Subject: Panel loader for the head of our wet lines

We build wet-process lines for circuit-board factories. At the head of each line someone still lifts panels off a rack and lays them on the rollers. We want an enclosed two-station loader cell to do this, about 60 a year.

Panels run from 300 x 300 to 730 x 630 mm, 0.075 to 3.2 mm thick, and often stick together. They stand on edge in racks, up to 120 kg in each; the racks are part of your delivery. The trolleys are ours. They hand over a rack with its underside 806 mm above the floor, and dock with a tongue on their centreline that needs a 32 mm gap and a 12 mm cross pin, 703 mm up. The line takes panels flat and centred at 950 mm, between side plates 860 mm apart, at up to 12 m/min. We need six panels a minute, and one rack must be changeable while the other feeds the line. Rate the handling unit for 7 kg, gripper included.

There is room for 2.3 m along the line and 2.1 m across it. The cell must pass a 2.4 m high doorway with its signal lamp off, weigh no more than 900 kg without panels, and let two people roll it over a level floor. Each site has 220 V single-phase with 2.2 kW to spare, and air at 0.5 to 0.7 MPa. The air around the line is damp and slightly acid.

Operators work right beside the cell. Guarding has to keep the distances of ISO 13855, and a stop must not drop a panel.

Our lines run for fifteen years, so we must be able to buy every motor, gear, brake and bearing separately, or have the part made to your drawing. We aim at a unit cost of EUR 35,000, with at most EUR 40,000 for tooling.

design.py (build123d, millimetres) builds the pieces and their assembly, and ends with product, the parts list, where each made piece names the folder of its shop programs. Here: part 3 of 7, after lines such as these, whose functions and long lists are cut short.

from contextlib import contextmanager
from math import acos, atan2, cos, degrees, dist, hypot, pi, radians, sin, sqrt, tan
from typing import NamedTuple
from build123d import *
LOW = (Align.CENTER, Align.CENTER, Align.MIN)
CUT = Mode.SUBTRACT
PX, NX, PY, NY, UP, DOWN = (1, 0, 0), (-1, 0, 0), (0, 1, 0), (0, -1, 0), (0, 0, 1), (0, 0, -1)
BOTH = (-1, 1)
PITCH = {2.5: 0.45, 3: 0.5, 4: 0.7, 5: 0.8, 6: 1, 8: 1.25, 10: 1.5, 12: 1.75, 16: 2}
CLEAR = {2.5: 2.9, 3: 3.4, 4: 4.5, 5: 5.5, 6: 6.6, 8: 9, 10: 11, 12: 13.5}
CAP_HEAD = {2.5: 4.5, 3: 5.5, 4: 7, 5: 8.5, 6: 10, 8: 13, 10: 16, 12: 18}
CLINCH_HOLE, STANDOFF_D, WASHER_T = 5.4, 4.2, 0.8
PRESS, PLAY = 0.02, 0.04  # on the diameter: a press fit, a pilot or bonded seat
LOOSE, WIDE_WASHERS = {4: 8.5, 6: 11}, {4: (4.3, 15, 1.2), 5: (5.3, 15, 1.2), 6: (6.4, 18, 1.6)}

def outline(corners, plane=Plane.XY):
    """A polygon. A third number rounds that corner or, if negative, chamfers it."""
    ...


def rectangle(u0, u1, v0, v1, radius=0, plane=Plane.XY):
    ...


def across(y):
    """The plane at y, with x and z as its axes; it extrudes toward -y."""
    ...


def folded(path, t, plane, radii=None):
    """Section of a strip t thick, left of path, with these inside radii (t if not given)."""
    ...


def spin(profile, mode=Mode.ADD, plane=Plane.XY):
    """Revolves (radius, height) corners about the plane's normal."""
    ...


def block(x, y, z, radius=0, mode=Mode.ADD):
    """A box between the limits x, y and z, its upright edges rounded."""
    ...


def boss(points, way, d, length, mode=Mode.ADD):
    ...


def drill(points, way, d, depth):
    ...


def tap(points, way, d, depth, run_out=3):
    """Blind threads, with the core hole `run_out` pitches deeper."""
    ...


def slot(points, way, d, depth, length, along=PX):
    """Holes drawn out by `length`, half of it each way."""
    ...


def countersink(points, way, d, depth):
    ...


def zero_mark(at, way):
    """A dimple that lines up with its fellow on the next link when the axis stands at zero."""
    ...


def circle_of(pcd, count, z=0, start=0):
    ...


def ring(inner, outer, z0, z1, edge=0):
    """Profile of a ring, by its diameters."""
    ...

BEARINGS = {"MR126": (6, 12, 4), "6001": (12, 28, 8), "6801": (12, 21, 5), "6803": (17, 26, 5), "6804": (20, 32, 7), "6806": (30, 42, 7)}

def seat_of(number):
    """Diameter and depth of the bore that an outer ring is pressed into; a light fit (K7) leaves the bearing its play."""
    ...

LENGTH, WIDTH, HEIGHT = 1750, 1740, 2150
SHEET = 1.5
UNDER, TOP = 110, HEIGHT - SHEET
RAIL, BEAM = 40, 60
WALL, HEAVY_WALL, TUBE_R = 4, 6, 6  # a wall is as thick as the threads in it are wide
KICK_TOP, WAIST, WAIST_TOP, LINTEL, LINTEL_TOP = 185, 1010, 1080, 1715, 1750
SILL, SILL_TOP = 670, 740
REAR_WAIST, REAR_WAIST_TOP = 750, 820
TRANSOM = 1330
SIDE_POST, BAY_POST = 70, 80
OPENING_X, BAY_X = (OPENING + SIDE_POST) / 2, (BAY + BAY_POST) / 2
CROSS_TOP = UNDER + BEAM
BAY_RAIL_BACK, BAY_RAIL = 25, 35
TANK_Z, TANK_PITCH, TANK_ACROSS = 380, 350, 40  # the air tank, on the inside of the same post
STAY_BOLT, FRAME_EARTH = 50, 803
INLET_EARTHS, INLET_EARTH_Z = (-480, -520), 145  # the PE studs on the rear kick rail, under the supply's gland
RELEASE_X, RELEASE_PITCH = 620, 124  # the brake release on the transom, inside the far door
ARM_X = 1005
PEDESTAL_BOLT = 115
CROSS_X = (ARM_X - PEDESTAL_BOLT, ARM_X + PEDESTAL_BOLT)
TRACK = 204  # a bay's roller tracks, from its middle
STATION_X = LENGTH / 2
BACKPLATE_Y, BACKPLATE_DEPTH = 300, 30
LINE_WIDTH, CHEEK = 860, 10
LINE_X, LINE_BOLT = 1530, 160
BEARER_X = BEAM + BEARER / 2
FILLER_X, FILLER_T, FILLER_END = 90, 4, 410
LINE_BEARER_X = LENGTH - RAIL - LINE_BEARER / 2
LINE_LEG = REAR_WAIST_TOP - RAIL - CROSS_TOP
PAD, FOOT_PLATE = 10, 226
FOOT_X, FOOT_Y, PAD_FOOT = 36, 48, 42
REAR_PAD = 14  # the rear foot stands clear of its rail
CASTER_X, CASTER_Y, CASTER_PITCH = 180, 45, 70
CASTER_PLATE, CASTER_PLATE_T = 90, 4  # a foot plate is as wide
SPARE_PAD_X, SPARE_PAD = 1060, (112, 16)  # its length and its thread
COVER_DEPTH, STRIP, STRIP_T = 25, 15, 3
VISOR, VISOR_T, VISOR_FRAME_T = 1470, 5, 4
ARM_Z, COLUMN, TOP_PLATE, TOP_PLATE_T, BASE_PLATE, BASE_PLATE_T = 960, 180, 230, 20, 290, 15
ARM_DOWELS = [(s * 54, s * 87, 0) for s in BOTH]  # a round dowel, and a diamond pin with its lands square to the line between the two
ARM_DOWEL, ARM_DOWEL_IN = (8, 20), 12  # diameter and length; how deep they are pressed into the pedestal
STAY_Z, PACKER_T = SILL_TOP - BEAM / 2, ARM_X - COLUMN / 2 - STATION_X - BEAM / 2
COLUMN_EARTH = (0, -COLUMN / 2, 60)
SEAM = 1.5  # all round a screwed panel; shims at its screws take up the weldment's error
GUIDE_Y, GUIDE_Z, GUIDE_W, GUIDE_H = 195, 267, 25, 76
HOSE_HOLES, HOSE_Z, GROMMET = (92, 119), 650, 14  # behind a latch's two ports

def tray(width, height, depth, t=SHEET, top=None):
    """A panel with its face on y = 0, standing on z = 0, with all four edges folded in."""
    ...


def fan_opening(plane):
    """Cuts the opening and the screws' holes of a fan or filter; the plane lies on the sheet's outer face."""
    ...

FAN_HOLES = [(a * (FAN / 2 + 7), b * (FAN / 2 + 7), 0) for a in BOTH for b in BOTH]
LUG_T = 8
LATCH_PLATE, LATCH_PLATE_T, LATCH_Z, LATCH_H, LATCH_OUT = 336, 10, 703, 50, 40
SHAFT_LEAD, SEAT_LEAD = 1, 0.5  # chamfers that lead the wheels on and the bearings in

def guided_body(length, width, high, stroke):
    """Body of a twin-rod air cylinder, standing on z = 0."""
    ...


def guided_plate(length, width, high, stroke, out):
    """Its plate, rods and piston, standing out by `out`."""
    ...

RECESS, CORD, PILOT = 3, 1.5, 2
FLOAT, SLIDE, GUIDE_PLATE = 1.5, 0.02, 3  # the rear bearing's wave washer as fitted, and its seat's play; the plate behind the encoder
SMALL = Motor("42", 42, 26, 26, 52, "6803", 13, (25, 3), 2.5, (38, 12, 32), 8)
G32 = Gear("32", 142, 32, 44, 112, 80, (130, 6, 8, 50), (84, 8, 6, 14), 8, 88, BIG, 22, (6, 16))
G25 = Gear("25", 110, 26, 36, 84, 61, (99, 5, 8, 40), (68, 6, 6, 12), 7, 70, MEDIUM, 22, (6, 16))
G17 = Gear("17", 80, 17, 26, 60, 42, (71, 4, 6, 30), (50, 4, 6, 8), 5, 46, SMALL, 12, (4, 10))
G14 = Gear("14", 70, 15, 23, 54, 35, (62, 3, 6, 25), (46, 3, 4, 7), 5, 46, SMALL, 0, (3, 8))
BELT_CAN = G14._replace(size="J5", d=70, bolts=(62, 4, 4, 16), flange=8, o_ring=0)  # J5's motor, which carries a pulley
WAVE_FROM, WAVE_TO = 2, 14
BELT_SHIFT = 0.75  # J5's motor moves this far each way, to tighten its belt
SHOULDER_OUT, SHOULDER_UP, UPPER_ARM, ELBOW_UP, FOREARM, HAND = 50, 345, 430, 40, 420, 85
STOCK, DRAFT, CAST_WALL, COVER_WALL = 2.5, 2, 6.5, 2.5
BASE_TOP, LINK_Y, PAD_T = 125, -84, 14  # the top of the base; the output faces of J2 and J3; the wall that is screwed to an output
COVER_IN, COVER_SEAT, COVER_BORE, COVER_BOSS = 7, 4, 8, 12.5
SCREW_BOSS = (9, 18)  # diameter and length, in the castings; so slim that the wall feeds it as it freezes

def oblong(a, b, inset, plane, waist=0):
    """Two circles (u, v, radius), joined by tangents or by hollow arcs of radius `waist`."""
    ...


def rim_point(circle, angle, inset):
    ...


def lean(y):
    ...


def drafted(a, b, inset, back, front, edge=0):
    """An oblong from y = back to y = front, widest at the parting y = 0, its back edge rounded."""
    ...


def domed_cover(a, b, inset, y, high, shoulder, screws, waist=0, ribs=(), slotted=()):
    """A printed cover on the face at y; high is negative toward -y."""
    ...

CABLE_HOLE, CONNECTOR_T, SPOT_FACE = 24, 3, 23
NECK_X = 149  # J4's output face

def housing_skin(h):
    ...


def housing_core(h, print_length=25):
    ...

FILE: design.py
def make_housing(h):
    with BuildPart() as housing:
        add(housing_skin(h))
        add(housing_core(h), mode=CUT)
        extrude(oblong(h.hub, h.lobe, -1, across(h.face)), -STOCK - 1, mode=CUT)
        tap([(u, h.face, v) for u, v in h.screws], NY, 4, 10)
        for gear, plane, depth in h.bores:
            shroud, pilot = gear.d / 2 + 1, (gear.motor.can + PLAY) / 2
            spin([(0, -8), (shroud + 12, -8), (shroud + 12, 0), (shroud, 0), (shroud, depth), (pilot, depth), (pilot, depth + 19),
                  (0, depth + 19)], CUT, plane)
            _, d, _, length = gear.bolts
            engaged = length - gear.ring - gear.flange
            tap([plane.from_local_coords(p) for p in gear.ring_holes(depth)], plane.z_dir, d, engaged + 2 * PITCH[d], 2)
        zero_mark(Vector(h.mark) * (h.hub[2] - 4.5) + Vector(0, LINK_Y + 10, 0), -Vector(h.mark))
        zero_mark(h.mouth.from_local_coords((h.neck[0][0], 0, 6)), -h.mouth.x_dir)
    return housing.part


def make_housing_cover(h):
    with BuildPart() as cover:
        add(domed_cover(h.hub, h.lobe, lean(h.face), h.face, h.dome, 18, h.screws))
        if h.notch:
            for (u, v), angle in zip(h.screws, sum(h.angles, ())):
                out = Vector(cos(radians(angle)), 0, sin(radians(angle)))
                slot([Vector(u, h.face + h.notch, v) + out * COVER_IN / 2], PY, COVER_BORE, h.dome, COVER_IN, out)
    return cover.part


# The upper arm is a closed box, with a window toward -y over each pad.
ARM_ROOT, ARM_TIP, ARM_WAIST, ARM_RIM, ARM_FLOOR = (0, 0, 80), (UPPER_ARM, 0, 64), 1300, -128, -86
ARM_PADS = ((0, G32), (UPPER_ARM, G25))
ARM_BOX, ARM_WALL = (75, UPPER_ARM - 70), 6  # from window to window
ARM_RIBS = (135, 300)  # of the cover
ARM_GROOVES, GROOVE_W, GROOVE_L, GROOVE_DEPTH = [202 + 10.5 * k for k in range(7)], 3.5, 34, 1.5
ARM_SCREWS = [rim_point(c, s * a, COVER_IN) for c, a in ((ARM_ROOT, 150), (ARM_ROOT, 70), (ARM_TIP, 110), (ARM_TIP, 30)) for s in BOTH]


def upper_arm_core(print_length=25):
    """The room between walls, bosses and pads, with a print through each window."""
    with BuildPart() as room:
        extrude(oblong(ARM_ROOT, ARM_TIP, CAST_WALL, across(ARM_RIM - STOCK), ARM_WAIST), ARM_FLOOR - ARM_WALL - ARM_RIM + STOCK, dir=PY,
                taper=DRAFT)
        fillet(room.edges().group_by(Axis.Y)[-1], 10)
        d, long = SCREW_BOSS
        drill([(u, ARM_RIM + long, v) for u, v in ARM_SCREWS], NY, d, long + STOCK)
        (start, end), outside, inside = ARM_BOX, ARM_RIM - STOCK, ARM_RIM + ARM_WALL
        extrude(outline([(start, outside), (end, outside), (end - 0.5, inside, 3), (start + 0.5, inside, 3)]), 80, both=True, mode=CUT)
        for x, gear in ARM_PADS:
            inner = gear.out[0] / 2 + 9
            spin([(0, LINK_Y - PAD_T - STOCK), (inner, LINK_Y - PAD_T - STOCK), (inner + 1, ARM_FLOOR - 3), (0, ARM_FLOOR - 3)], CUT,
                 Plane((x, 0, 0), PX, PY))
        extrude(room.faces().group_by(Axis.Y)[0], print_length)
    return room.part


def upper_arm_skin():
    with BuildPart() as arm:
        extrude(oblong(ARM_ROOT, ARM_TIP, 0, across(ARM_RIM - STOCK), ARM_WAIST), ARM_FLOOR - ARM_RIM + STOCK, dir=PY, taper=DRAFT)
        fillet(arm.edges().group_by(Axis.Y)[-1], 14)
        for x, gear in ARM_PADS:
            outer = gear.hub / 2 + 5
            spin([(0, ARM_FLOOR - 3), (outer + 1, ARM_FLOOR - 3), (outer, LINK_Y + PILOT + STOCK), (0, LINK_Y + PILOT + STOCK)],
                 plane=Plane((x, 0, 0), PX, PY))
    return arm.part


def make_upper_arm():
    with BuildPart() as arm:
        add(upper_arm_skin())
        add(upper_arm_core(), mode=CUT)
        block((-100, UPPER_ARM + 100), (ARM_RIM - 5, ARM_RIM), (-100, 100), mode=CUT)
        block((-100, UPPER_ARM + 100), (LINK_Y + PILOT, 0), (-100, 100), mode=CUT)
        for x, gear in ARM_PADS:
            drill([(x, LINK_Y, 0)], PY, gear.hub + PLAY, PILOT)
            drill([(x, LINK_Y - PAD_T, 0)], NY, gear.out[0] + 20, STOCK + 1)
            drill([(x, LINK_Y, 0)], NY, CABLE_HOLE, PAD_T)
            drill([(x + u, LINK_Y, v) for u, v, _ in gear.out_holes()], NY, CLEAR[gear.out[1]], PAD_T)
            drill(on_y(gear.pin(), x, LINK_Y), NY, gear.dowel[0], PAD_T)
        tap([(u, ARM_RIM, v) for u, v in ARM_SCREWS], PY, 4, 10)
        for x in ARM_GROOVES:
            extrude(rectangle(x - GROOVE_W / 2, x + GROOVE_W / 2, -GROOVE_L / 2, GROOVE_L / 2, 1.6, across(ARM_FLOOR)), GROOVE_DEPTH, mode=CUT)
        y = ARM_FLOOR - 20
        zero_mark((0, y, lean(y - ARM_RIM) - ARM_ROOT[2]), UP)
        zero_mark((UPPER_ARM + ARM_TIP[2] - lean(y - ARM_RIM), y, 0), NX)
    return arm.part


def make_upper_arm_cover():
    half = COVER_WALL / 2
    ribs = [((x - half, x + half), (-ARM_ROOT[2], ARM_ROOT[2])) for x in ARM_RIBS] + [(ARM_RIBS, (-half, half))]
    return domed_cover(ARM_ROOT, ARM_TIP, 0, ARM_RIM, -16, 20, ARM_SCREWS[:4], ARM_WAIST, ribs, ARM_SCREWS[4:])


# The forearm is a turned neck and a cast fork. The neck's own z runs along the forearm.
NECK_D, NECK_END, NECK_FLOOR, SPIGOT_D, SPIGOT = 92, 215, 8, 78, 20
NECK_SCREWS = [(cos(a), sin(a), 0) for a in (0, pi / 2, pi, 3 * pi / 2)]
NECK_CLIP = (-NECK_D / 2, 0, 186)
FORK_R, FORK_BELT, FORK_CABLE, FORK_GAP, FORK_THROAT = 46, -56, 49, 37, FOREARM - 70
THROAT_R = 10  # the cheeks' inner faces are milled, as the wrist runs close between them
J5_BELT = 120  # between the pulleys, for a 330-3M belt on 30 teeth
J5_MOTOR_X, J5_PULLEY_D, J5_PULLEY_Y = FOREARM - J5_BELT, 27, -73.5
J5_TRACK = 10.5  # between the motor pulley's flanges, for a belt 9 wide; the input pulley has none, so that the belt slides on
WRIST_HALF, WRIST_FACE, WRIST_BACK = 36, HAND - 10 - G14.reach, -38
J5_SEAT = PILOT - WRIST_HALF - G17.high
ACCESS, ACCESS_AT = 9, 35  # holes in the cheek, for a key on J5's output screws; the wrist is turned until its own holes line up
FORK_PLUGS = [(266, s * 34, lean(34) - FORK_R - 0.8) for s in BOTH]  # threads for the user's brackets
J6_PLUGS_X = FOREARM - 52
FORK_LIP = J5_SEAT + G17.ring
FORK_SCREWS = [(FOREARM - 60, s * 28) for s in BOTH]
FORK_COVER = ((J5_MOTOR_X, 0, FORK_R), (FOREARM, 0, FORK_R))
TRUNNION = BEARINGS["6804"]
TRUNNION_HOUSING = TRUNNION[1] + SLIDE  # the gear's crossed rollers take J5's moment and thrust; this bearing floats, and carries radial load only
TRUNNION_DEPTH = TRUNNION[2] + 0.5  # of its seat, so that the outer ring stays off the shoulder


def make_forearm_neck():
    with BuildPart() as neck:
        start = NECK_X - PILOT
        spin([(7, NECK_X), ((G17.hub + PLAY) / 2, NECK_X), ((G17.hub + PLAY) / 2, start, -0.3), (NECK_D / 2, start, -1),
              (NECK_D / 2, NECK_END, -0.5),
              ((SPIGOT_D + PLAY) / 2, NECK_END, -0.5), ((SPIGOT_D + PLAY) / 2, NECK_X + NECK_FLOOR), (7, NECK_X + NECK_FLOOR)])
        drill(G17.out_holes(NECK_X), UP, CLEAR[4], NECK_FLOOR)
        drill(G17.pin(NECK_X), UP, G17.dowel[0], NECK_FLOOR)
        zero_mark((0, -NECK_D / 2, NECK_X + 4), PY)
        for out in map(Vector, NECK_SCREWS):
            countersink([out * NECK_D / 2 + Vector(0, 0, NECK_END - SPIGOT / 2)], -out, 5, 8)
        drill([NECK_CLIP], PX, 5, 8)
    return neck.part


ALONG_X = Plane((0, 0, 0), PY, PX)


def fork_form(inset, back, front):
    """The round of the neck swelling into a flat-sided body."""
    r = NECK_D / 2 - inset
    with BuildPart() as form:
        spin([(0, NECK_END), (r, NECK_END), (r + 19, NECK_END + 38, 90), (r + 34, NECK_END + 100), (r + 34, FOREARM + 60),
              (0, FOREARM + 60)], plane=ALONG_X)
        add(drafted((NECK_END - 20, 0, FORK_R + 1), (FOREARM, 0, FORK_R), inset, back, front), mode=Mode.INTERSECT)
    return form.part


def fork_skin():
    with BuildPart() as skin:
        add(fork_form(0, FORK_BELT - STOCK, FORK_CABLE + STOCK))
        start = NECK_END - SPIGOT - STOCK
        spin([(0, start - lean(SPIGOT_D / 2)), (SPIGOT_D / 2 + STOCK, start), (SPIGOT_D / 2 + STOCK, NECK_END - STOCK),
              (NECK_D / 2 - 0.5, NECK_END - STOCK + 0.4),
              (NECK_D / 2, NECK_END), (0, NECK_END)], plane=ALONG_X)
    return skin.part


def fork_cores(print_length=25):
    """The room, with prints at the neck and through both sides; and the gap, which leaves stock on cheeks and throat."""
    with BuildPart() as room:
        add(fork_form(CAST_WALL, FORK_BELT + 10, FORK_CABLE - 7))
        for span in ((NECK_END - 1, NECK_END + 16), (FORK_THROAT - 7, FOREARM + 70)):
            block(span, (-70, 70), (-70, 70), mode=CUT)
        start = NECK_END - SPIGOT - STOCK - print_length
        spin([(0, start), (31, start), (31, NECK_END + 6), (39, NECK_END + 16), (39, NECK_END + 18), (0, NECK_END + 18)], plane=ALONG_X)
        boss([(J5_MOTOR_X, 0, 0)], PY, 64, FORK_CABLE + STOCK + print_length)
        boss([(J5_MOTOR_X, 0, 0)], NY, SMALL.can - 2 * STOCK, STOCK - FORK_BELT + print_length)
    with BuildPart() as gap:
        half, reach = FORK_GAP - STOCK, FORK_R + print_length
        block((FORK_THROAT + STOCK, FOREARM + reach), (-half, half), (-reach, reach), THROAT_R - STOCK)
    return room.part, gap.part


def on_y(points, x, y):
    """A cartridge's hole pattern, laid on the plane y round the axis at x."""
    return [(x + u, y, v) for u, v, _ in points]


J5_MOTOR_HOLES, J5_MOTOR_SEAT = circle_of(BELT_CAN.bolts[0], 4, start=45), SMALL.can + 2 * BELT_SHIFT


def make_fork():
    with BuildPart() as fork:
        add(fork_skin())
        add(fork_cores(), mode=CUT)
        block((NECK_END, FOREARM + 60), (FORK_BELT - 5, FORK_BELT), (-60, 60), mode=CUT)
        block((NECK_END, FOREARM + 60), (FORK_CABLE, FORK_CABLE + 5), (-60, 60), mode=CUT)
        block((FORK_THROAT, FOREARM + 60), (-FORK_GAP, FORK_GAP), (-60, 60), THROAT_R, CUT)
        start = NECK_END - SPIGOT
        spin([(0, start - 8), (60, start - 8), (60, NECK_END), (SPIGOT_D / 2, NECK_END), (SPIGOT_D / 2, start), (0, start)], CUT, ALONG_X)
        for u, v, _ in NECK_SCREWS:
            drill([(NECK_END - SPIGOT / 2, u * SPIGOT_D / 2, v * SPIGOT_D / 2)], (0, -u, -v), 5, 9)
        drill([(FOREARM, FORK_BELT, 0)], PY, G17.d + PLAY, FORK_LIP - FORK_BELT)
        drill([(FOREARM, FORK_LIP, 0)], PY, G17.hub + 2, -FORK_GAP - FORK_LIP)
        drill(on_y(G17.ring_holes(), FOREARM, FORK_LIP), PY, 4, -FORK_GAP - FORK_LIP)
        drill([(J5_MOTOR_X, FORK_BELT, 0)], PY, J5_MOTOR_SEAT, 11)
        drill(on_y(J5_MOTOR_HOLES, J5_MOTOR_X, FORK_BELT), PY, 4, 10)
        drill([(FOREARM, FORK_CABLE, 0)], NY, TRUNNION_HOUSING, TRUNNION_DEPTH)
        drill([(FOREARM, FORK_CABLE, 0)], NY, TRUNNION[1] - 4, FORK_CABLE - FORK_GAP)
        tap([(u, FORK_BELT, v) for u, v in FORK_SCREWS], PY, 4, 10)
        drill([(u, FORK_CABLE, v) for u, v in FORK_SCREWS], NY, 4, FORK_CABLE - FORK_GAP)
        drill(on_y(circle_of(G17.out[0], G17.out[2], start=ACCESS_AT), FOREARM, FORK_CABLE), NY, ACCESS, FORK_CABLE - FORK_GAP)
        drill([(x, y, z - 0.5) for x, y, z in FORK_PLUGS], UP, 4, CAST_WALL + 1.5)
        y = (FORK_GAP + FORK_CABLE) / 2
        zero_mark((FOREARM, y, FORK_R - lean(y)), DOWN)
    return fork.part


def make_belt_cover():
    return domed_cover(*FORK_COVER, lean(FORK_BELT), FORK_BELT, -28, 12, FORK_SCREWS)


def make_cable_cover():
    return domed_cover(*FORK_COVER, lean(FORK_CABLE), FORK_CABLE, 17, 14, FORK_SCREWS)


INPUT_CAP_T, INPUT_END = 7, J5_PULLEY_Y - J5_SEAT - J5_TRACK / 2

NOSE_AT = G17.floor + 1.5  # the input shaft's second bearing, in the output's bore
INPUT_HUB = (14.5, J5_SEAT + 1 - BEARINGS["6801"][2] - J5_PULLEY_Y - J5_TRACK / 2)  # it holds the inner ring against the shaft's shoulder


def make_input_cap():
    """Its bearing has contact seals, which keep the grease from the belt, and goes in with retaining compound."""
    (seat, width), lip = seat_of("6801"), BEARINGS["6801"][1] / 2 - 2
    with BuildPart() as cap:
        spin([(lip, -INPUT_CAP_T), (G17.d / 2 - 0.5, -INPUT_CAP_T, -0.5), (G17.d / 2 - 0.5, 0), (G17.wave / 2 + 1.08, 0),
              (G17.wave / 2 + 1.08, 1, -0.3),
              (seat / 2, 1, -0.3), (seat / 2, 1 - width), (lip, 1 - width)])
        drill(G17.ring_holes(), DOWN, CLEAR[4], INPUT_CAP_T)
    return cap.part


INPUT_SEATS = [(BEARINGS["MR126"][0], NOSE_AT + BEARINGS["MR126"][2], NOSE_AT), (8, NOSE_AT, WAVE_TO), (SMALL.shaft - 1 + PRESS, WAVE_TO, 1),
               (BEARINGS["6801"][0], 1, INPUT_END)]


def make_input_shaft():
    """Runs in a bearing on each side of the wave generator, which so takes none of the belt's pull."""
    steps = [(d / 2, z, edge) for d, front, back in INPUT_SEATS for z, edge in ((front, -0.3 * (front > 1)), (back, -0.3 * (back < 0)))]
    with BuildPart() as shaft:
        spin([(0, steps[0][1]), *steps, (0, INPUT_END)])
    return shaft.part


WRIST_PILOT, WRIST_ROOM, WRIST_FLOORS = SMALL.can + PLAY, 46, (-8, -30)
WRIST_NOSE, WRIST_SHOULDER, WRIST_R = 71, 34, 20
WRIST_SEAT, WRIST_GROOVE = -29, ((0, 24, WRIST_FACE), 11.5, 59)  # of the output screws' heads; the way of J6's leads past its can
TRUNNION_FOOT, TRUNNION_SEAT, TRUNNION_BORE, LINER = 16, 6, 12, 0.5  # the liner's wall
J5_TURNED = Rot(-90, 0, 0) * Rot(0, 0, 90)  # J5's output, as the wrist sees it


def on_wrist(points, y):
    return [(-v, y, -u) for u, v, _ in points]


def wrist_side(plane=Plane.XZ):
    half = WRIST_HALF
    return outline([(-half, WRIST_BACK, WRIST_R), (half, WRIST_BACK, WRIST_R), (half, WRIST_SHOULDER), (-half, WRIST_SHOULDER)], plane)


def make_wrist():
    """Its own z runs along J6, its y along J5. It is screwed to J5's output from inside, before J6 goes in."""
    with BuildPart() as wrist:
        extrude(wrist_side(), WRIST_HALF, both=True)
        boss([(0, 0, WRIST_SHOULDER)], UP, WRIST_NOSE, WRIST_FACE - WRIST_SHOULDER)
        for d, floor in zip((WRIST_PILOT, WRIST_ROOM), WRIST_FLOORS):
            drill([(0, 0, WRIST_FACE)], DOWN, d, WRIST_FACE - floor)
        with Locations((0, 0, WRIST_FACE - 2 * SEAT_LEAD)):
            Cone(WRIST_PILOT / 2 - SEAT_LEAD, WRIST_PILOT / 2 + SEAT_LEAD, 2 * SEAT_LEAD, align=LOW, mode=CUT)
        at, d, depth = WRIST_GROOVE
        drill([at], DOWN, d, depth)
        tap(G14.ring_holes(WRIST_FACE), DOWN, 3, 7)
        drill([(0, -WRIST_HALF, 0)], PY, G17.hub + PLAY, PILOT)
        drill(on_wrist(G17.out_holes(), WRIST_HALF), NY, CAP_HEAD[4] + 0.5, WRIST_HALF - WRIST_SEAT)
        drill(on_wrist(G17.out_holes(), WRIST_SEAT), NY, CLEAR[4], WRIST_HALF + WRIST_SEAT)
        drill(on_wrist(G17.pin(), PILOT - WRIST_HALF), PY, G17.dowel[0], G17.dowel[1] / 2 + 2)
        drill([(0, WRIST_HALF, 0)], NY, TRUNNION_FOOT, WRIST_HALF - WRIST_ROOM / 2)
        zero_mark((-WRIST_HALF, WRIST_HALF - 6, 0), PX)
        zero_mark((WRIST_HALF, 0, WRIST_SHOULDER - 6), NX)  # for J6, with the tool flange's dowel
    return wrist.part


def make_trunnion():
    """Hollow, for J6's leads; its z runs along J5."""
    foot, bore, tip = TRUNNION_FOOT / 2 + PRESS, TRUNNION_BORE / 2, WRIST_HALF - TRUNNION_SEAT
    with BuildPart() as pin:
        spin([(bore, tip, -0.4), (foot, tip, -0.4), (foot, WRIST_HALF), (TRUNNION[0] / 2, WRIST_HALF, -0.4), (TRUNNION[0] / 2, FORK_CABLE),
              (11.5, FORK_CABLE), (11.5, FORK_CABLE + 2, -0.4), (bore, FORK_CABLE + 2, -0.4)])
    return pin.part


def make_trunnion_liner():
    """It stands out of both mouths, so that J6's leads flex on plastic and never touch steel."""
    outside, tip, face = TRUNNION_BORE / 2 + PRESS, WRIST_HALF - TRUNNION_SEAT - 1, FORK_CABLE + 2
    with BuildPart() as liner:
        spin([(outside - LINER, tip, 0.2), (outside, tip, 0.2), (outside, face), (outside + 2, face), (outside + 2, face + 1),
              (outside - LINER, face + 1, 0.9)])
    return liner.part


TOOL_PCD = 31.5  # ISO 9409-1-31.5-4-M5: spigot 40 h8, bore 20 H7, dowel 5


def make_tool_flange():
    with BuildPart() as flange:
        pilot = (G14.hub + PLAY) / 2
        spin([(10, -10), (pilot, -10), (pilot, -10 - PILOT, -0.3), (pilot + 2, -10 - PILOT, -0.5), (pilot + 2, -6, -0.5), (19.99, -6),
              (19.99, 0, -0.5), (10, 0, -0.5)])
        drill(G14.out_holes(-10), UP, CLEAR[3], 4)
        drill(G14.pin(-10), UP, G14.dowel[0], 4)
        drill(circle_of(TOOL_PCD, 4, start=45), DOWN, 5, 10)
        drill([(TOOL_PCD / 2, 0, 0)], DOWN, 5, 10)
    return flange.part


CONDUIT, CLIP_H = 20, 22


def make_conduit_clip():
    """A ring on an M5 stud; the conduit runs along x."""
    with BuildPart() as clip:
        spin([(0, -6), (2.5, -6), (2.5, 0), (5, 0), (5, CLIP_H - 10), (0, CLIP_H - 10)])
        spin(ring(0, CONDUIT + 8, -8, 8, 1), plane=Plane((0, 0, CLIP_H), PY, PX))
        drill([(-8, 0, CLIP_H)], PX, CONDUIT + 1, 16)
    return clip.part


# ---------------------------------------------------------------- gripper
# Its frame: z from the tool flange to the panel, x up the panel's slope.

ADAPTER, SPINE, SPINE_TOP, SPINE_BOTTOM, CARRIAGE, CARRIAGE_T = 66, 40, 152, -222, 60, 12
SPINE_FACE = ADAPTER + SPINE
SHAKER_Z, SHAKER_H, SHAKE = SPINE_FACE + CARRIAGE_T, 24, 10
BAR_Z, BAR_W, BAR_T, BAR_L, LOWER_BAR = SHAKER_Z + SHAKER_H + SHAKE + 8, 20, 15, 360, -320
CUPS_Z = 238
HOLDERS = [(s * y, side) for y, side in ((55, 1), (110, -1), (165, 1)) for s in BOTH]  # six cups on a bar
HOLDER_W, HOLDER_T, CUP_OUT = 18, 6, 25
ADAPTER_SCREWS = [(a * 32, b * 12, ADAPTER) for a in BOTH for b in BOTH]
ADAPTER_EARTH = (0, 33, ADAPTER - 8)
TAIL_FROM = -150
STACK_SENSOR_X, STACK_SENSOR_OUT = -268, 20  # it finds the stack's face, and sees a held panel
TAIL_SCREWS = [(x, s * 10, SPINE_FACE) for x in (-165, -205) for s in BOTH]
SHAKER_SCREWS = [(s * 18, 0, 0) for s in BOTH]
EJECTOR_X, SPINE_CLIP = -125, (-68, 0, ADAPTER)
EJECTOR_SCREWS = [(EJECTOR_X + a * 28, b * 10, ADAPTER) for b in BOTH for a in BOTH]


def make_adapter():
    with BuildPart() as adapter:
        spin([(20.02, -2.5, -0.3), (25, -2.5, -0.5), (25, ADAPTER - 8), (40, ADAPTER - 8, -0.5), (40, ADAPTER, -0.5), (21.5, ADAPTER, -0.5),
              (21.5, 8), (8, 8), (8, 0), (20.02, 0)])
        drill(circle_of(TOOL_PCD, 4, start=45), UP, CLEAR[5], 8)
        drill([(TOOL_PCD / 2, 0, 0)], UP, 5.1, 8)
        drill(ADAPTER_SCREWS, DOWN, CLEAR[4], 8)
        drill([ADAPTER_EARTH], UP, 3, 8)
    return adapter.part


def make_spine():
    """Body of the screw module that sets the span of the cups."""
    with BuildPart() as spine:
        block((SPINE_BOTTOM, SPINE_TOP), (-SPINE / 2, SPINE / 2), (ADAPTER, SPINE_FACE))
        for s in BOTH:
            for z in (ADAPTER + 9, ADAPTER + 19, SPINE_FACE - 9):
                block((SPINE_BOTTOM, SPINE_TOP), (s * (SPINE / 2 - 3), s * SPINE / 2), (z, z + 4), mode=CUT)
        block((SPINE_BOTTOM - 24, SPINE_BOTTOM), (-24, 24), (ADAPTER - 12, SPINE_FACE))
        block((SPINE_TOP, SPINE_TOP + 8), (-24, 24), (ADAPTER - 42, SHAKER_Z))
        drill([(SPINE_TOP, 0, ADAPTER - 22)], PX, 22, 8)
        drill(ADAPTER_SCREWS, UP, 4, 10)
        drill(EJECTOR_SCREWS, UP, 3, 8)
        drill([SPINE_CLIP], UP, 5, 9)
        drill(TAIL_SCREWS, DOWN, 4, 10)
    return spine.part


def make_spine_motor():
    """The folded stepper and its belt cover."""
    with BuildPart() as motor:
        extrude(rectangle(-18, 18, ADAPTER - 40, ADAPTER - 4, 4, Plane.YZ.offset(SPINE_TOP)), -62)
        block((SPINE_TOP + 8, SPINE_TOP + 32), (-23, 23), (ADAPTER - 40, SHAKER_Z - 2), 3)
        boss([(SPINE_TOP, 0, ADAPTER - 22)], PX, 22, 8)
    return motor.part


def make_carriage():
    with BuildPart() as carriage:
        block((-CARRIAGE / 2, CARRIAGE / 2), (-24, 24), (SPINE_FACE - 8.95, SHAKER_Z))
        block((-CARRIAGE / 2, CARRIAGE / 2), (-SPINE / 2 - 0.05, SPINE / 2 + 0.05), (SPINE_FACE - 5.05, SPINE_FACE + 0.05), mode=CUT)
        block((-CARRIAGE / 2, CARRIAGE / 2), (2.9 - SPINE / 2, SPINE / 2 - 2.9), (SPINE_FACE - 9, SPINE_FACE), mode=CUT)
        drill([(x, y, SHAKER_Z) for x, y, _ in SHAKER_SCREWS], DOWN, 4, 10)
    return carriage.part


def make_tail_plate():
    with BuildPart() as plate:
        block((LOWER_BAR - 26, TAIL_FROM), (-20, 20), (0, CARRIAGE_T), 3)
        drill([(STACK_SENSOR_X, 0, 0)], UP, 12, CARRIAGE_T)
        drill([(x, y, 0) for x, y, _ in TAIL_SCREWS], UP, CLEAR[4], CARRIAGE_T)
        drill([(LOWER_BAR + x, y, 0) for x, y, _ in SHAKER_SCREWS], UP, 4, CARRIAGE_T)
    return plate.part


def make_shaker():
    with BuildPart() as body:
        block((-24, 24), (-8, 8), (0, 4), 3)
        guided_body(56, 22, SHAKER_H, SHAKE)
        drill(SHAKER_SCREWS, UP, CLEAR[4], 4)
    return body.part


BAR_SCREWS = [(0, s * 10, SHAKER_H + SHAKE + 8) for s in BOTH]


def make_shaker_plate():
    with BuildPart() as plate:
        guided_plate(56, 22, SHAKER_H, SHAKE, SHAKE)
        drill(BAR_SCREWS, DOWN, 4, 8)
    return plate.part


def make_cup_bar():
    with BuildPart() as bar:
        block((-BAR_W / 2, BAR_W / 2), (-BAR_L / 2, BAR_L / 2), (0, BAR_T))
        drill([(x, y, 0) for x, y, _ in BAR_SCREWS], UP, CLEAR[4], BAR_T)
        drill([(0, y, 0) for y, _ in HOLDERS], UP, 5, BAR_T)
    return bar.part


def make_cup_holder():
    """Lies on the bar's back, and slides under its knob."""
    half = HOLDER_W / 2
    with BuildPart() as holder:
        extrude(outline([(-18, -half, 3), (CUP_OUT + half, -half, half - 0.5), (CUP_OUT + half, half, half - 0.5), (-18, half, 3)]),
                -HOLDER_T)
        block((-11, 7), (-3, 3), (-HOLDER_T, 0), 2.5, CUT)
        drill([(CUP_OUT, 0, 0)], DOWN, 10.5, HOLDER_T)
    return holder.part


def make_knob():
    with BuildPart() as knob:
        spin([(0, -15), (2.5, -15), (2.5, 0), (8, 0), (8, 2), (5.5, 2), (5.5, 12), (0, 12)])
        block((-5, 5), (-14, 14), (12, 21), 4)
    return knob.part


CUP_H = 22
STEM_END, STEM_THREAD = CUPS_Z - CUP_H - BAR_Z, 26


def make_cup_stem():
    """A sprung level compensator, M10 x 1, for 4 mm tube.

    Only the outer ones, which miss a small panel, have a check valve; so the vacuum switch tells whether a panel is held.
    """
    coil = [c for z in range(STEM_THREAD + 2, STEM_END - 7, 4) for c in ((3.5, z), (4.6, z + 0.6), (3.5, z + 1.2))]
    with BuildPart() as stem:
        spin([(1.2, -24), (2, -24), (2, -14), (5, -14), (5, STEM_THREAD), (3.5, STEM_THREAD), *coil, (3.5, STEM_END - 5),
              (4.4, STEM_END - 5),
              (4.4, STEM_END), (3, STEM_END), (3, STEM_END + 2.5), (3.5, STEM_END + 2.5), (3, STEM_END + 5), (1.2, STEM_END + 5)])
    return stem.part


def make_cup():
    with BuildPart() as cup:
        spin([(3, 0), (5.5, 0), (5.5, 6), (10, 9, 0.8), (6, 12), (10, 15, 0.8), (6, 18), (10.5, CUP_H), (9, CUP_H), (4.2, 18), (7.5, 15),
              (4.2, 12), (7.5, 9), (3, 6)])
    return cup.part


def make_ejector():
    """Ejector with filter, vacuum switch and a six-way outlet."""
    with BuildPart() as ejector:
        block((-34, 34), (-9, 9), (0, 4), 2)
        block((-22, 22), (-9, 9), (4, 26), 2)
        boss([(7 * k - 17.5, 0, 26) for k in range(6)], UP, 6, 5)
        drill([(s * 28, 0, 0) for s in BOTH], UP, CLEAR[3], 4)
    return ejector.part


# ---------------------------------------------------------------- controls

BACKPLATE_GAP = 4  # under the station beam, whose welded height scatters by 3; it is shimmed at the screw
BACKPLATE_X, BACKPLATE_W, BACKPLATE_H, BACKPLATE_T = 1050, 1200, SILL_TOP - BEAM - CROSS_TOP - BACKPLATE_GAP, 2
UPPER_ROW, DUCT_ROW, LOWER_ROW = 391, 255, 125
DIN_RAILS, DIN_LENGTH, DUCT_LENGTH = ((-250, UPPER_ROW), (-370, LOWER_ROW)), 400, 1120
WALL_UNITS = {  # width, height, depth, and where each copy hangs
    "Servo driver": (45, 160, 150, [(60 + 55 * k, UPPER_ROW) for k in range(6)]),
    "Motion controller": (110, 160, 120, [(460, UPPER_ROW)]),
    "Mains filter": (55, 110, 45, [(-530, UPPER_ROW)]),
    "Stepper driver": (34, 110, 76, [(70, LOWER_ROW), (125, LOWER_ROW)]),
    "Speed controller": (60, 110, 95, [(220, LOWER_ROW)]),
    "Harness block": (60, 110, 45, [(-10, UPPER_ROW)]),
}
AIR_UNITS = {  # on the back of the plate, outside the cabinet
    "Valve island": (190, 80, 60, [(430, LOWER_ROW)]),
    "Dump valve": (50, 90, 60, [(562, LOWER_ROW)]),
    "Vacuum valve": (50, 90, 60, [(562, UPPER_ROW)]),
}
RAIL_UNITS = {  # width, height, depth, and where each copy is clipped on
    "Breaker": (36, 85, 70, [(-428, UPPER_ROW)]),
    "Contactor": (45, 78, 86, [(-385, UPPER_ROW), (-338, UPPER_ROW)]),
    "Safety relay": (45, 100, 114, [(-292, UPPER_ROW)]),
    "Motion monitor": (45, 100, 114, [(-244, UPPER_ROW)]),
    "Power supply": (63, 125, 114, [(-175, UPPER_ROW)]),
    "PLC": (150, 90, 80, [(-470, LOWER_ROW)]),
    "Terminal strip": (150, 50, 45, [(-285, LOWER_ROW)]),
}
BOARD_AT, BOARD_W, BOARD_H, BOARD_T, SPACER = (-60, LOWER_ROW), 100, 70, 1.6, 8
BOARD_HOLES = [(a * (BOARD_W / 2 - 5), b * (BOARD_H / 2 - 5), 0) for a in BOTH for b in BOTH]
DIN_SCREW, DUCT_SCREWS, EARTH_AT = 180, (-500, 0, 500), (-150, 45)


def unit_screws(height):
    return [(0, s * (height / 2 + 6), 0) for s in BOTH]


def ears(units):
    return [(u, v + y) for _, high, _, places in units.values() for u, v in places for _, y, _ in unit_screws(high)]


CLINCH_NUTS = ears(WALL_UNITS)
CLINCH_NUTS += [(u + s * DIN_SCREW, v) for u, v in DIN_RAILS for s in BOTH] + [(u, DUCT_ROW) for u in DUCT_SCREWS]

# The cabinet stands on the backplate's face: u along it, v up, w out of it.
CABINET_HALF, CABINET_V, CABINET_DEPTH, CABINET_FLANGE = 595, (15, BACKPLATE_H - 3), 205, 18
CABINET_MIDDLE, CABINET_H = sum(CABINET_V) / 2, CABINET_V[1] - CABINET_V[0]
CABINET_SCREWS = [(u, CABINET_MIDDLE + s * (CABINET_H / 2 - 12)) for u in (-520, -120, 280) for s in BOTH]
LID_AT, LID_W, LID_H, LID_LAP = CABINET_HALF / 2, 580, 470, 20
LID_SCREWS = [(a * (LID_W / 2 - 10), b * (LID_H / 2 - 10)) for a in (-1, 0, 1) for b in BOTH]
ENTRY_AT, ENTRY_SLOT, ENTRY_RIM, ENTRY_T = (-50, 110), (180, 36), 12, 8  # u and w of the cable entry in its top
ENTRY_SCREWS = [(a * (ENTRY_SLOT[0] + ENTRY_RIM) / 2, b * (ENTRY_SLOT[1] + ENTRY_RIM) / 2, 0) for a in BOTH for b in BOTH]
END_ENTRY, END_ENTRY_W, END_FAN = 44, 40, (-130, 108)  # the round entry in each end, and its w; the fan, its height from the end's middle and its w
EARTH_OUT = (-223, 105)  # u and w of the frame's earth wire, in its bottom


def make_backplate():
    foot = BACKPLATE_DEPTH / 2 + 2
    with BuildPart() as plate:
        tray(BACKPLATE_W, BACKPLATE_H, BACKPLATE_DEPTH, BACKPLATE_T)
        drill([(u, 0, v) for u, v in CLINCH_NUTS + ears(AIR_UNITS)], PY, CLINCH_HOLE, BACKPLATE_T)
        drill([(u, 0, v) for u, v in CABINET_SCREWS], PY, CLEAR[4], BACKPLATE_T)
        drill([(BOARD_AT[0] + u, 0, BOARD_AT[1] + v) for u, v, _ in BOARD_HOLES], PY, STANDOFF_D, BACKPLATE_T)
        drill([(EARTH_AT[0], 0, EARTH_AT[1])], PY, CLEAR[5], BACKPLATE_T)
        drill([(x - BACKPLATE_X, foot, 0) for x in CROSS_X], UP, LOOSE[6], BACKPLATE_T)
        drill([(STATION_X - BACKPLATE_X, foot, BACKPLATE_H)], DOWN, LOOSE[6], BACKPLATE_T)
    return plate.part


def make_cabinet_shell():
    """Top, front and bottom in one, with two openings for the lids."""
    (low, high), (u, w), (wide, deep) = CABINET_V, ENTRY_AT, ENTRY_SLOT
    path = [(high - CABINET_FLANGE, 0), (high, 0), (high, CABINET_DEPTH), (low, CABINET_DEPTH), (low, 0), (low + CABINET_FLANGE, 0)]
    with BuildPart() as shell:
        extrude(folded(path, SHEET, Plane.YZ), CABINET_HALF, both=True)
        drill([(*p, 0) for p in CABINET_SCREWS], UP, CLINCH_HOLE, SHEET)
        for x in (-LID_AT, LID_AT):
            half_w, half_h = LID_W / 2 - LID_LAP, LID_H / 2 - LID_LAP
            block((x - half_w, x + half_w), (CABINET_MIDDLE - half_h, CABINET_MIDDLE + half_h), (CABINET_DEPTH - SHEET, CABINET_DEPTH), 5, CUT)
            drill([(x + a, CABINET_MIDDLE + b, CABINET_DEPTH) for a, b in LID_SCREWS], DOWN, CLINCH_HOLE, SHEET)
        extrude(rectangle(u - wide / 2, u + wide / 2, w - deep / 2, w + deep / 2, 3, across(high)), SHEET, mode=CUT)
        drill([(u + a, high, w + b) for a, b, _ in ENTRY_SCREWS], NY, CLEAR[4], SHEET)
        drill([(EARTH_OUT[0], low, EARTH_OUT[1])], PY, GROMMET, SHEET)
    return shell.part


def make_cabinet_end():
    """Its x runs up and its y along w. One end has the fan low, and the other, turned over, has the filter high."""
    with BuildPart() as end:
        block((-CABINET_H / 2, CABINET_H / 2), (0, CABINET_DEPTH), (0, SHEET), 2 * SHEET)
        fan_opening(Plane((*END_FAN, SHEET), PX, UP))
        drill([(0, END_ENTRY_W, 0)], UP, END_ENTRY, SHEET)
    return end.part


def make_cabinet_lid():
    # Its foam gasket isn't drawn
    with BuildPart() as lid:
        block((-LID_W / 2, LID_W / 2), (-LID_H / 2, LID_H / 2), (0, SHEET), 5)
        drill([(*p, 0) for p in LID_SCREWS], UP, CLEAR[4], SHEET)
    return lid.part


def make_cable_entry():
    """A split frame, so that plugs pass."""
    # The foam jaws that shut round the cables aren't drawn, here or in the ends' entries
    wide, deep = ENTRY_SLOT
    with BuildPart() as frame:
        block((-wide / 2 - ENTRY_RIM, wide / 2 + ENTRY_RIM), (-deep / 2 - ENTRY_RIM, deep / 2 + ENTRY_RIM), (0, ENTRY_T), 4)
        block((1 - wide / 2, wide / 2 - 1), (1 - deep / 2, deep / 2 - 1), (0, ENTRY_T), 3, CUT)
        drill(ENTRY_SCREWS, UP, 4, ENTRY_T)
    return frame.part


def make_wall_unit(name):
    """A case on two ears, with a row of plugs on its face; z points off the backplate."""
    width, height, depth, _ = {**WALL_UNITS, **AIR_UNITS}[name]
    with BuildPart() as unit:
        block((-width / 2, width / 2), (-height / 2 - 12, height / 2 + 12), (0, 3), 3)
        block((-width / 2, width / 2), (-height / 2, height / 2), (3, depth - 10), 2)
        for k in (-1, 0, 1):
            block((-width / 4, width / 4), (height * (0.3 * k - 0.11), height * (0.3 * k + 0.11)), (depth - 10, depth))
        drill(unit_screws(height), UP, CLEAR[4], 3)
    return unit.part


def make_din_rail():
    """EN 60715, 35 x 7.5."""
    with BuildPart() as bar:
        extrude(outline([(-13.5, 0), (13.5, 0), (13.5, 6.5), (17.5, 6.5), (17.5, 7.5), (12.5, 7.5), (12.5, 1), (-12.5, 1), (-12.5, 7.5),
                         (-17.5, 7.5), (-17.5, 6.5), (-13.5, 6.5)], Plane.YZ),
                DIN_LENGTH / 2, both=True)
        drill([(s * DIN_SCREW, 0, 0) for s in BOTH], UP, CLEAR[4], 1)
    return bar.part


def make_rail_unit(name):
    width, height, depth, _ = RAIL_UNITS[name]
    with BuildPart() as unit:
        block((-width / 2, width / 2), (-height / 2, height / 2), (3, 0.7 * depth))
        block((-width / 2, width / 2), (-0.3 * height, 0.3 * height), (0.7 * depth, depth))
        block((-width / 2, width / 2), (-15.5, 15.5), (3, 7.5), mode=CUT)
        block((-width / 2, width / 2), (-17.5, 17.5), (6.5, 7.5), mode=CUT)
    return unit.part


def make_duct():
    with BuildPart() as duct:
        extrude(outline([(-20, 0), (20, 0), (20, 60), (18, 60), (18, 2), (-18, 2), (-18, 60), (-20, 60)], Plane.YZ), DUCT_LENGTH / 2,
                both=True)
        drill([(u, 0, 0) for u in DUCT_SCREWS], UP, CLEAR[4], 2)
    return duct.part


def make_cable_lug():
    with BuildPart() as lug:
        spin(ring(5.3, 10, 0, 1))
        block((-2.5, 2.5), (4, 9), (0, 1))
        block((-2.5, 2.5), (9, 18), (0, 5), 1)
    return lug.part


def make_field_board():
    """Fuses and shows the three 24 V field circuits."""
    with BuildPart() as board:
        block((-BOARD_W / 2, BOARD_W / 2), (-BOARD_H / 2, BOARD_H / 2), (0, BOARD_T))
        drill(BOARD_HOLES, UP, 3.2, BOARD_T)
    return board.part


# ---------------------------------------------------------------- putting it together

PLACES, BODIES, JOINS, ORDER = {}, {"frame": []}, [], []
JOINTS, COUPLES, DRIVES, STOPS, CABLES = [], [], [], [], []
BENCH, CARRIER = [ORDER], ["frame"]
WORLD = Location()
NEAR, FAR = Pos(LENGTH / 2, 0, 0), Pos(LENGTH / 2, WIDTH, 0) * Rot(0, 0, 180)
FRONT, REAR = Pos(0, WIDTH / 2, 0) * Rot(0, 0, -90), Pos(LENGTH, WIDTH / 2, 0) * Rot(0, 0, 90)
BAYS = {"near": Pos(0, WIDTH / 2 - BAY_X, 0), "far": Pos(0, WIDTH / 2 + BAY_X, 0)}
LINE, REAR_COVER = Pos(LINE_X, WIDTH / 2, 0), REAR * Pos(0, 0, CROSS_TOP + SEAM)
RELEASE_AT = REAR * Plane((RELEASE_X, RAIL, TRANSOM + RAIL / 2), NX, PY).location
TANK_AT = FAR * Plane((0, RAIL, TANK_Z), NX, PY).location
OUTWARD = Rot(90, 0, 0)  # z out of a wall, y up
HALF_TURN = Rot(0, 0, 180)


def point(frame, p=(0, 0, 0)):
    return [round(v, 4) for v in (frame * Pos(*p)).position]


def toward(frame, way):
    return [round(v, 6) for v in ((frame * Pos(*way)).position - frame.position).normalized()]


def facing(p, way):
    return Plane(p, z_dir=way).location


def place(piece, at, body=None, **joins):
    """Adds a copy, with its joins to copies that are there, and gives its name."""
    PLACES.setdefault(piece, []).append(at)
    name = f"{piece}-{len(PLACES[piece])}"
    BODIES.setdefault(body or CARRIER[-1], []).append(name)
    for kind, others in joins.items():
        JOINS.extend([name, other, kind] for other in ([others] if isinstance(others, str) else others))
    return name


def step(names, frame, way, travel=None):
    BENCH[-1].append({"put": list(names), "from": toward(frame, way), "travel": travel or 60})
    return names


def put(piece, at, way=UP, travel=None, body=None, **joins):
    """One copy, which comes from `way` in its own frame."""
    return step([place(piece, at, body, **joins)], at, way, travel)[0]


def put_all(piece, places, way=UP, travel=None, **joins):
    return step([place(piece, at, **joins) for at in places], places[0], way, travel)


def route(names, *legs):
    """A step with several straight moves, from its place outward."""
    BENCH[-1].append({"put": list(names), "path": [list(leg) for leg in legs]})
    return names


def screws(kind, d, length, frame, points, way, *legs):
    """Screws whose heads bear at `points` and whose shanks point along `way`; `legs` lead on from there to the outside."""
    piece, places = f"{kind} screw M{d}x{length}", [frame * facing(p, -Vector(way)) for p in points]
    if legs:
        return route([place(piece, at) for at in places], Vector(toward(places[0], UP)) * (length + 5), *legs)
    return put_all(piece, places, UP, length + 5)


def loose_screws(kind, d, length, frame, points, way, *legs):
    """Screws in loose holes, each on a wide washer that lies at `points`."""
    places, thick = [frame * facing(p, -Vector(way)) for p in points], WIDE_WASHERS[d][2]
    washers = [place(f"Wide washer M{d}", at) for at in places]
    if legs:
        route(washers, Vector(toward(places[0], UP)) * (length + 5), *legs)
    else:
        step(washers, places[0], UP, 10)
    screws(kind, d, length, frame, [Vector(p) - Vector(way) * thick for p in points], way, *legs)


def put_bearing(number, at, way, turning, housing, shaft=None, still=None):
    outer = place(f"Bearing {number} outer", at, still, press=housing)
    inner = place(f"Bearing {number} inner", at, turning, press=shaft or [])
    step([outer, inner], at, way)
    return inner


def put_sensor(piece, at, way, nut):
    """A barrel sensor, and its lock nut at `nut` behind the face; on the face's side of its mount if that is negative."""
    put(piece, at, way)
    put("Thin nut M12x1", at * facing((0, 0, -abs(nut)), DOWN if nut > 0 else UP), travel=52 - nut if nut > 0 else 3 - nut)


EARTHS = {}


def put_earth(name, at, stud_on=None, legs=()):
    """An earth lug on bare metal, under a screw or on a weld stud."""
    if stud_on:
        put("Weld stud", at, weld=stud_on)
        at = at * Pos(0, 0, 1)
    put("Cable lug", at)
    if stud_on:
        put("Nut M5", at * Pos(0, 0, 1))
    else:
        screws("Button", 5, 10, at, [(0, 0, 1)], DOWN, *legs)
    EARTHS[name] = at


@contextmanager
def on(body):
    CARRIER.append(body)
    yield
    CARRIER.pop()


@contextmanager
def group(name, frame=WORLD, way=UP, travel=None, path=None):
    """What is put inside is built aside, and then goes in as one."""
    BENCH.append([])
    yield
    steps = BENCH.pop()
    BENCH[-1].append({"group": name, "steps": steps})
    if path:
        route([f"@{name}"], *path)
    else:
        step([f"@{name}"], frame, way, travel)


def joint(name, kind, base, frame, axis, travel=None, moves=None, **more):
    JOINTS.append({"name": name, "type": kind, "on": base, "moves": moves or name, "at": point(frame), "axis": toward(frame, axis),
                   **({"range": travel} if travel else {}), **more})


def drive(name, by, rated, peak, speed, **more):
    DRIVES.append({"joint": name, "by": list(by), "rated": rated, "peak": peak, "speed": speed, **more})


def stops(name, ends, between):
    STOPS.extend({"joint": name, "at": at, "between": list(pair)} for at, pair in zip(ends, between))


def copies(piece, shape):
    return [at * shape for at in PLACES[piece]]


def lay_frame():
    """The weldment."""
    corners = {"near bay": Pos(0, 0, 0), "far bay": Pos(0, WIDTH, 0), "near rear": Pos(LENGTH, 0, 0) * HALF_TURN,
               "far rear": Pos(LENGTH, WIDTH, 0) * HALF_TURN}
    post = {k: put(f"{k.capitalize()} post", at) for k, at in corners.items()}
    kick, mid = {}, {}
    for side, wall in (("near", NEAR), ("far", FAR)):
        ends = [post[f"{side} bay"], post[f"{side} rear"]]
        kick[side] = put("Side kick rail", wall * Pos(0, 0, UNDER), NY, weld=ends)
        lintel = put("Side lintel", wall * Pos(0, 0, LINTEL), NY, weld=ends)
        put("Side top rail", wall * Pos(0, 0, TOP - RAIL), NY, weld=ends)
        mid[side] = put(f"{side.capitalize()} side post", wall * Pos(SIDE_POST / 2, 0, (KICK_TOP + LINTEL) / 2) * Rot(0, -90, 0), NY,
                        weld=[kick[side], lintel])
        for s, end in zip(BOTH, ends if side == "near" else ends[::-1]):
            waist = put("Side waist rail", wall * Pos(s * OPENING_X, 0, WAIST), NY, weld=[end, mid[side]])
            put("Cover stop", wall * Pos(s * OPENING_X, COVER_DEPTH, KICK_TOP), NY, weld=kick[side])
            put("Cover stop", wall * Pos(s * OPENING_X, COVER_DEPTH, WAIST - STRIP), NY, weld=waist)
    ends = [post["far bay"], post["near bay"]]
    lintel = put("Bay lintel", FRONT * Pos(0, 0, LINTEL), NY, weld=ends)
    put("End top rail", FRONT * Pos(0, 0, TOP - RAIL), NY, weld=ends)
    bay_post = put("Bay post", FRONT * Pos(BAY_POST / 2, 0, (UNDER + LINTEL) / 2) * Rot(0, -90, 0), NY, weld=lintel)
    beam = put("Station beam", Pos(STATION_X + BEAM / 2, WIDTH / 2, SILL_TOP - BEAM) * Rot(0, 0, 90), weld=list(mid.values()))
    stay = [Pos(STATION_X - BEAM / 2, WIDTH / 2 + s * STAY_BOLT, STAY_Z) * Rot(0, 90, 0) for s in BOTH]
    put_all("Beam sleeve", stay, DOWN, 70, weld=beam)
    bay_kicks = []
    for s, end, bay in zip(BOTH, ends, (BAYS["far"], BAYS["near"])):
        sill = put("Sill", FRONT * Pos(s * BAY_X, 0, SILL), NY, weld=[end, bay_post])
        bay_kicks.append(put("Bay kick rail", FRONT * Pos(s * BAY_X, BAY_RAIL_BACK, UNDER), weld=[end, bay_post]))
        put("Visor frame", FRONT * Pos(s * BAY_X, VISOR_T, VISOR), NY, weld=[end, bay_post, lintel])
        put("Latch plate", bay * Pos(-LATCH_PLATE_T, 0, LATCH_Z), NX, weld=sill)
        for a in BOTH:
            bearer = put("Station bearer", bay * Pos(BEARER_X, a * TRACK - BEAM / 2, SILL_TOP - BEAM), weld=[sill, beam])
            put("Bay filler", bay * Pos(FILLER_X, 0, 0) * Rot(0, 0, 90 - 90 * a), weld=bearer)
    ends = [post["near rear"], post["far rear"]]
    rear_kick = put("Rear kick rail", REAR * Pos(0, 0, UNDER), NY, weld=ends)
    rear_waist = put("Rear waist rail", REAR * Pos(0, 0, REAR_WAIST), NY, weld=ends)
    for piece, z in (("Transom", TRANSOM), ("Rear lintel", LINTEL), ("End top rail", TOP - RAIL)):
        put(piece, REAR * Pos(0, 0, z), NY, weld=ends)
    cross = [put("Cross member", Pos(x + BEAM / 2, WIDTH / 2, UNDER) * Rot(0, 0, 90), DOWN, weld=list(kick.values())) for x in CROSS_X]
    for x, member in zip(CROSS_X, cross):
        put_all("Beam sleeve", [Pos(x, WIDTH / 2 + s * PEDESTAL_BOLT, UNDER) for s in BOTH], UP, 70, weld=member)
    for s in BOTH:
        y = WIDTH / 2 + s * (LINE_WIDTH + CHEEK) / 2
        leg = put("Line leg", Pos(CROSS_X[1] + RAIL / 2, y - RAIL / 2, CROSS_TOP + LINE_LEG / 2) * Rot(0, -90, 0), PX, weld=cross[1])
        bearer = put("Line bearer", Pos(LINE_BEARER_X, y - RAIL / 2, REAR_WAIST_TOP - RAIL), weld=[leg, rear_waist])
        put_all("Bearer sleeve", [Pos(LINE_X + a * LINE_BOLT, y, REAR_WAIST_TOP - RAIL) for a in BOTH], weld=bearer)
    floor = put("Front floor", Pos(BEAM, WIDTH / 2, UNDER + TUBE_R), DOWN, weld=[*kick.values(), *bay_kicks, cross[0]])
    for bay, bay_kick in zip((BAYS["far"], BAYS["near"]), bay_kicks):
        put_all("Guide lug", [bay * Pos(0, a * (GUIDE_Y + LUG_T / 2) - LUG_T / 2, CROSS_TOP) for a in BOTH], weld=[bay_kick, floor])
    put("Rear floor", Pos(LENGTH - RAIL, WIDTH / 2, UNDER + TUBE_R) * HALF_TURN, DOWN, weld=[*kick.values(), rear_kick, cross[1]])
    for name, x in zip(("supply", "inlet"), INLET_EARTHS):
        put_earth(name, REAR * Plane((x, RAIL, INLET_EARTH_Z), NX, PY).location, rear_kick)
    feet = []
    for k, at in corners.items():
        hand = 1 if k in ("near bay", "far rear") else -1
        plate = at * (Pos(0, 0, UNDER - PAD) if hand > 0 else Pos(0, 0, UNDER) * Rot(180, 0, 0))
        with group(f"{k} foot plate", way=DOWN):  # the nut is fillet-welded all round
            under = put("Foot plate", plate, weld=[post[k], kick[k.split()[0]]])
            put("Weld nut M16", at * Pos(FOOT_X, hand * FOOT_Y, UNDER), weld=under)
        feet.append((at, hand))
    pads = (FRONT, REAR * Pos(0, REAR_PAD, 0))
    for k, wall, over in zip(("front", "rear"), pads, (bay_post, rear_kick)):
        with group(f"{k} foot pad", way=DOWN):
            under = put("Foot pad", wall * Pos(0, 0, UNDER - PAD), weld=over)
            put("Weld nut M16", wall * Pos(0, PAD_FOOT, UNDER), weld=under)
    put("Spare pad", Pos(SPARE_PAD_X, 0, UNDER - PAD), DOWN, weld=kick["near"])
    put("Spare pad", Pos(SPARE_PAD_X, WIDTH, UNDER - PAD) * HALF_TURN, DOWN, weld=kick["far"])

    for at in [at * Pos(FOOT_X, hand * FOOT_Y, 0) for at, hand in feet] + [wall * Pos(0, PAD_FOOT, 0) for wall in pads]:
        put("Foot", at, DOWN)
        put("Foot rubber", at, DOWN)
    for at, hand in feet:
        caster = at * Pos(CASTER_X, hand * CASTER_Y, UNDER - PAD)
        step([place("Caster fork", caster), place("Caster wheel", caster)], caster, DOWN)
        for b in BOTH:
            screws("Button", 8, 12, caster, [(a * CASTER_PITCH / 2, b * CASTER_PITCH / 2, -CASTER_PLATE_T) for a in BOTH], UP,
                   Vector(toward(caster, PY)) * b * 60)

    foot = Pos(ARM_X, WIDTH / 2, CROSS_TOP)
    with group("pedestal", path=[(0, 0, 30), (100, 0, 0), (0, 0, 2000)]):
        plate = put("Pedestal foot", foot)
        column = put("Pedestal column", foot * Pos(0, 0, BASE_PLATE_T), weld=plate)
        top = put("Pedestal top", ROBOT * Pos(0, 0, -TOP_PLATE_T), weld=column)
    for piece, (x, y, _) in zip(("Base dowel", "Base diamond pin"), ARM_DOWELS):
        put(piece, ROBOT * Pos(x, y, -ARM_DOWEL_IN) * Rot(0, 0, degrees(atan2(y, x))), press=top)
    bolts = [(a * PEDESTAL_BOLT, b * PEDESTAL_BOLT) for a in BOTH for b in BOTH]
    screws("Cap", 10, 90, foot, [(x, y, BASE_PLATE_T) for x, y in bolts], DOWN)
    put_all("Nut M10", [foot * facing((x, y, -BEAM), DOWN) for x, y in bolts])
    put("Packer", Pos(STATION_X + BEAM / 2, WIDTH / 2, STAY_Z) * Rot(0, 90, 0), PY, 180)
    screws("Cap", 10, 80, WORLD, [point(at) for at in stay], PX)
    put_all("Conduit clip", POST_CLIPS_AT)
    put_earth("pedestal", foot * Pos(0, 0, BASE_PLATE_T) * Plane(COLUMN_EARTH, PX, NY).location)
    for k, x in enumerate(CROSS_X):
        for s, side in zip(BOTH, BAYS):
            lug = Pos(x, WIDTH / 2 + s * FRAME_EARTH, CROSS_TOP) * Rot(0, 0, 90)
            put_earth(f"{side} frame {k + 1}", lug, legs=[(100, 0, 0), (0, 0, HEIGHT)])


BACKPLATE = Pos(BACKPLATE_X, BACKPLATE_Y, CROSS_TOP)
CONTROLS = BACKPLATE * OUTWARD

def put_fan(piece, at):
    """A fan or a filter; `at` lies on the sheet's outer face."""
    put(piece, at)
    screws("Button", 4, 10, at * Pos(0, 0, -SHEET), FAN_HOLES, UP)


def lay_cabinet():
    with group("cabinet", CONTROLS, travel=250):
        shell = put("Cabinet shell", CONTROLS)
        put_all("Clinch nut", [CONTROLS * Pos(u, v, SHEET) for u, v in CABINET_SCREWS], press=shell)
        put_all("Clinch nut", [CONTROLS * facing((s * LID_AT + u, CABINET_MIDDLE + v, CABINET_DEPTH - SHEET), DOWN) for s in BOTH
                               for u, v in LID_SCREWS], press=shell)
        ends = [CONTROLS * Plane((s * CABINET_HALF, CABINET_MIDDLE, 0), (0, s, 0), (s, 0, 0)).location for s in BOTH]
        for end in ends:
            put("Cabinet end", end, weld=shell)
        for end, piece in zip(ends, ("Filter", "Fan")):
            put_fan(piece, end * Pos(*END_FAN, SHEET))
            put("Round entry", end * Pos(0, END_ENTRY_W, SHEET))
        top = CONTROLS * Plane((ENTRY_AT[0], CABINET_V[1], ENTRY_AT[1]), PX, PY).location
        put("Cable entry", top * Pos(0, 0, -SHEET - ENTRY_T), DOWN)
        screws("Button", 4, 8, top, ENTRY_SCREWS, DOWN)
        put("Grommet", CONTROLS * facing((EARTH_OUT[0], CABINET_V[0], EARTH_OUT[1]), NY))
    screws("Button", 4, 8, CONTROLS, [(u, v, -BACKPLATE_T) for u, v in CABINET_SCREWS], UP)


def lay_lids():
    """They go on through the side openings, once the cell is wired."""
    for s in BOTH:
        lid = CONTROLS * Pos(s * LID_AT, CABINET_MIDDLE, CABINET_DEPTH)
        past_post = [(-220, 0, 0)] if s < 0 else []
        route([place("Cabinet lid", lid)], (0, -8, 0), *past_post, (0, 0, 30), (0, -200, 0))
        screws("Button", 4, 8, lid, [(u, v, SHEET) for u, v in LID_SCREWS], DOWN)
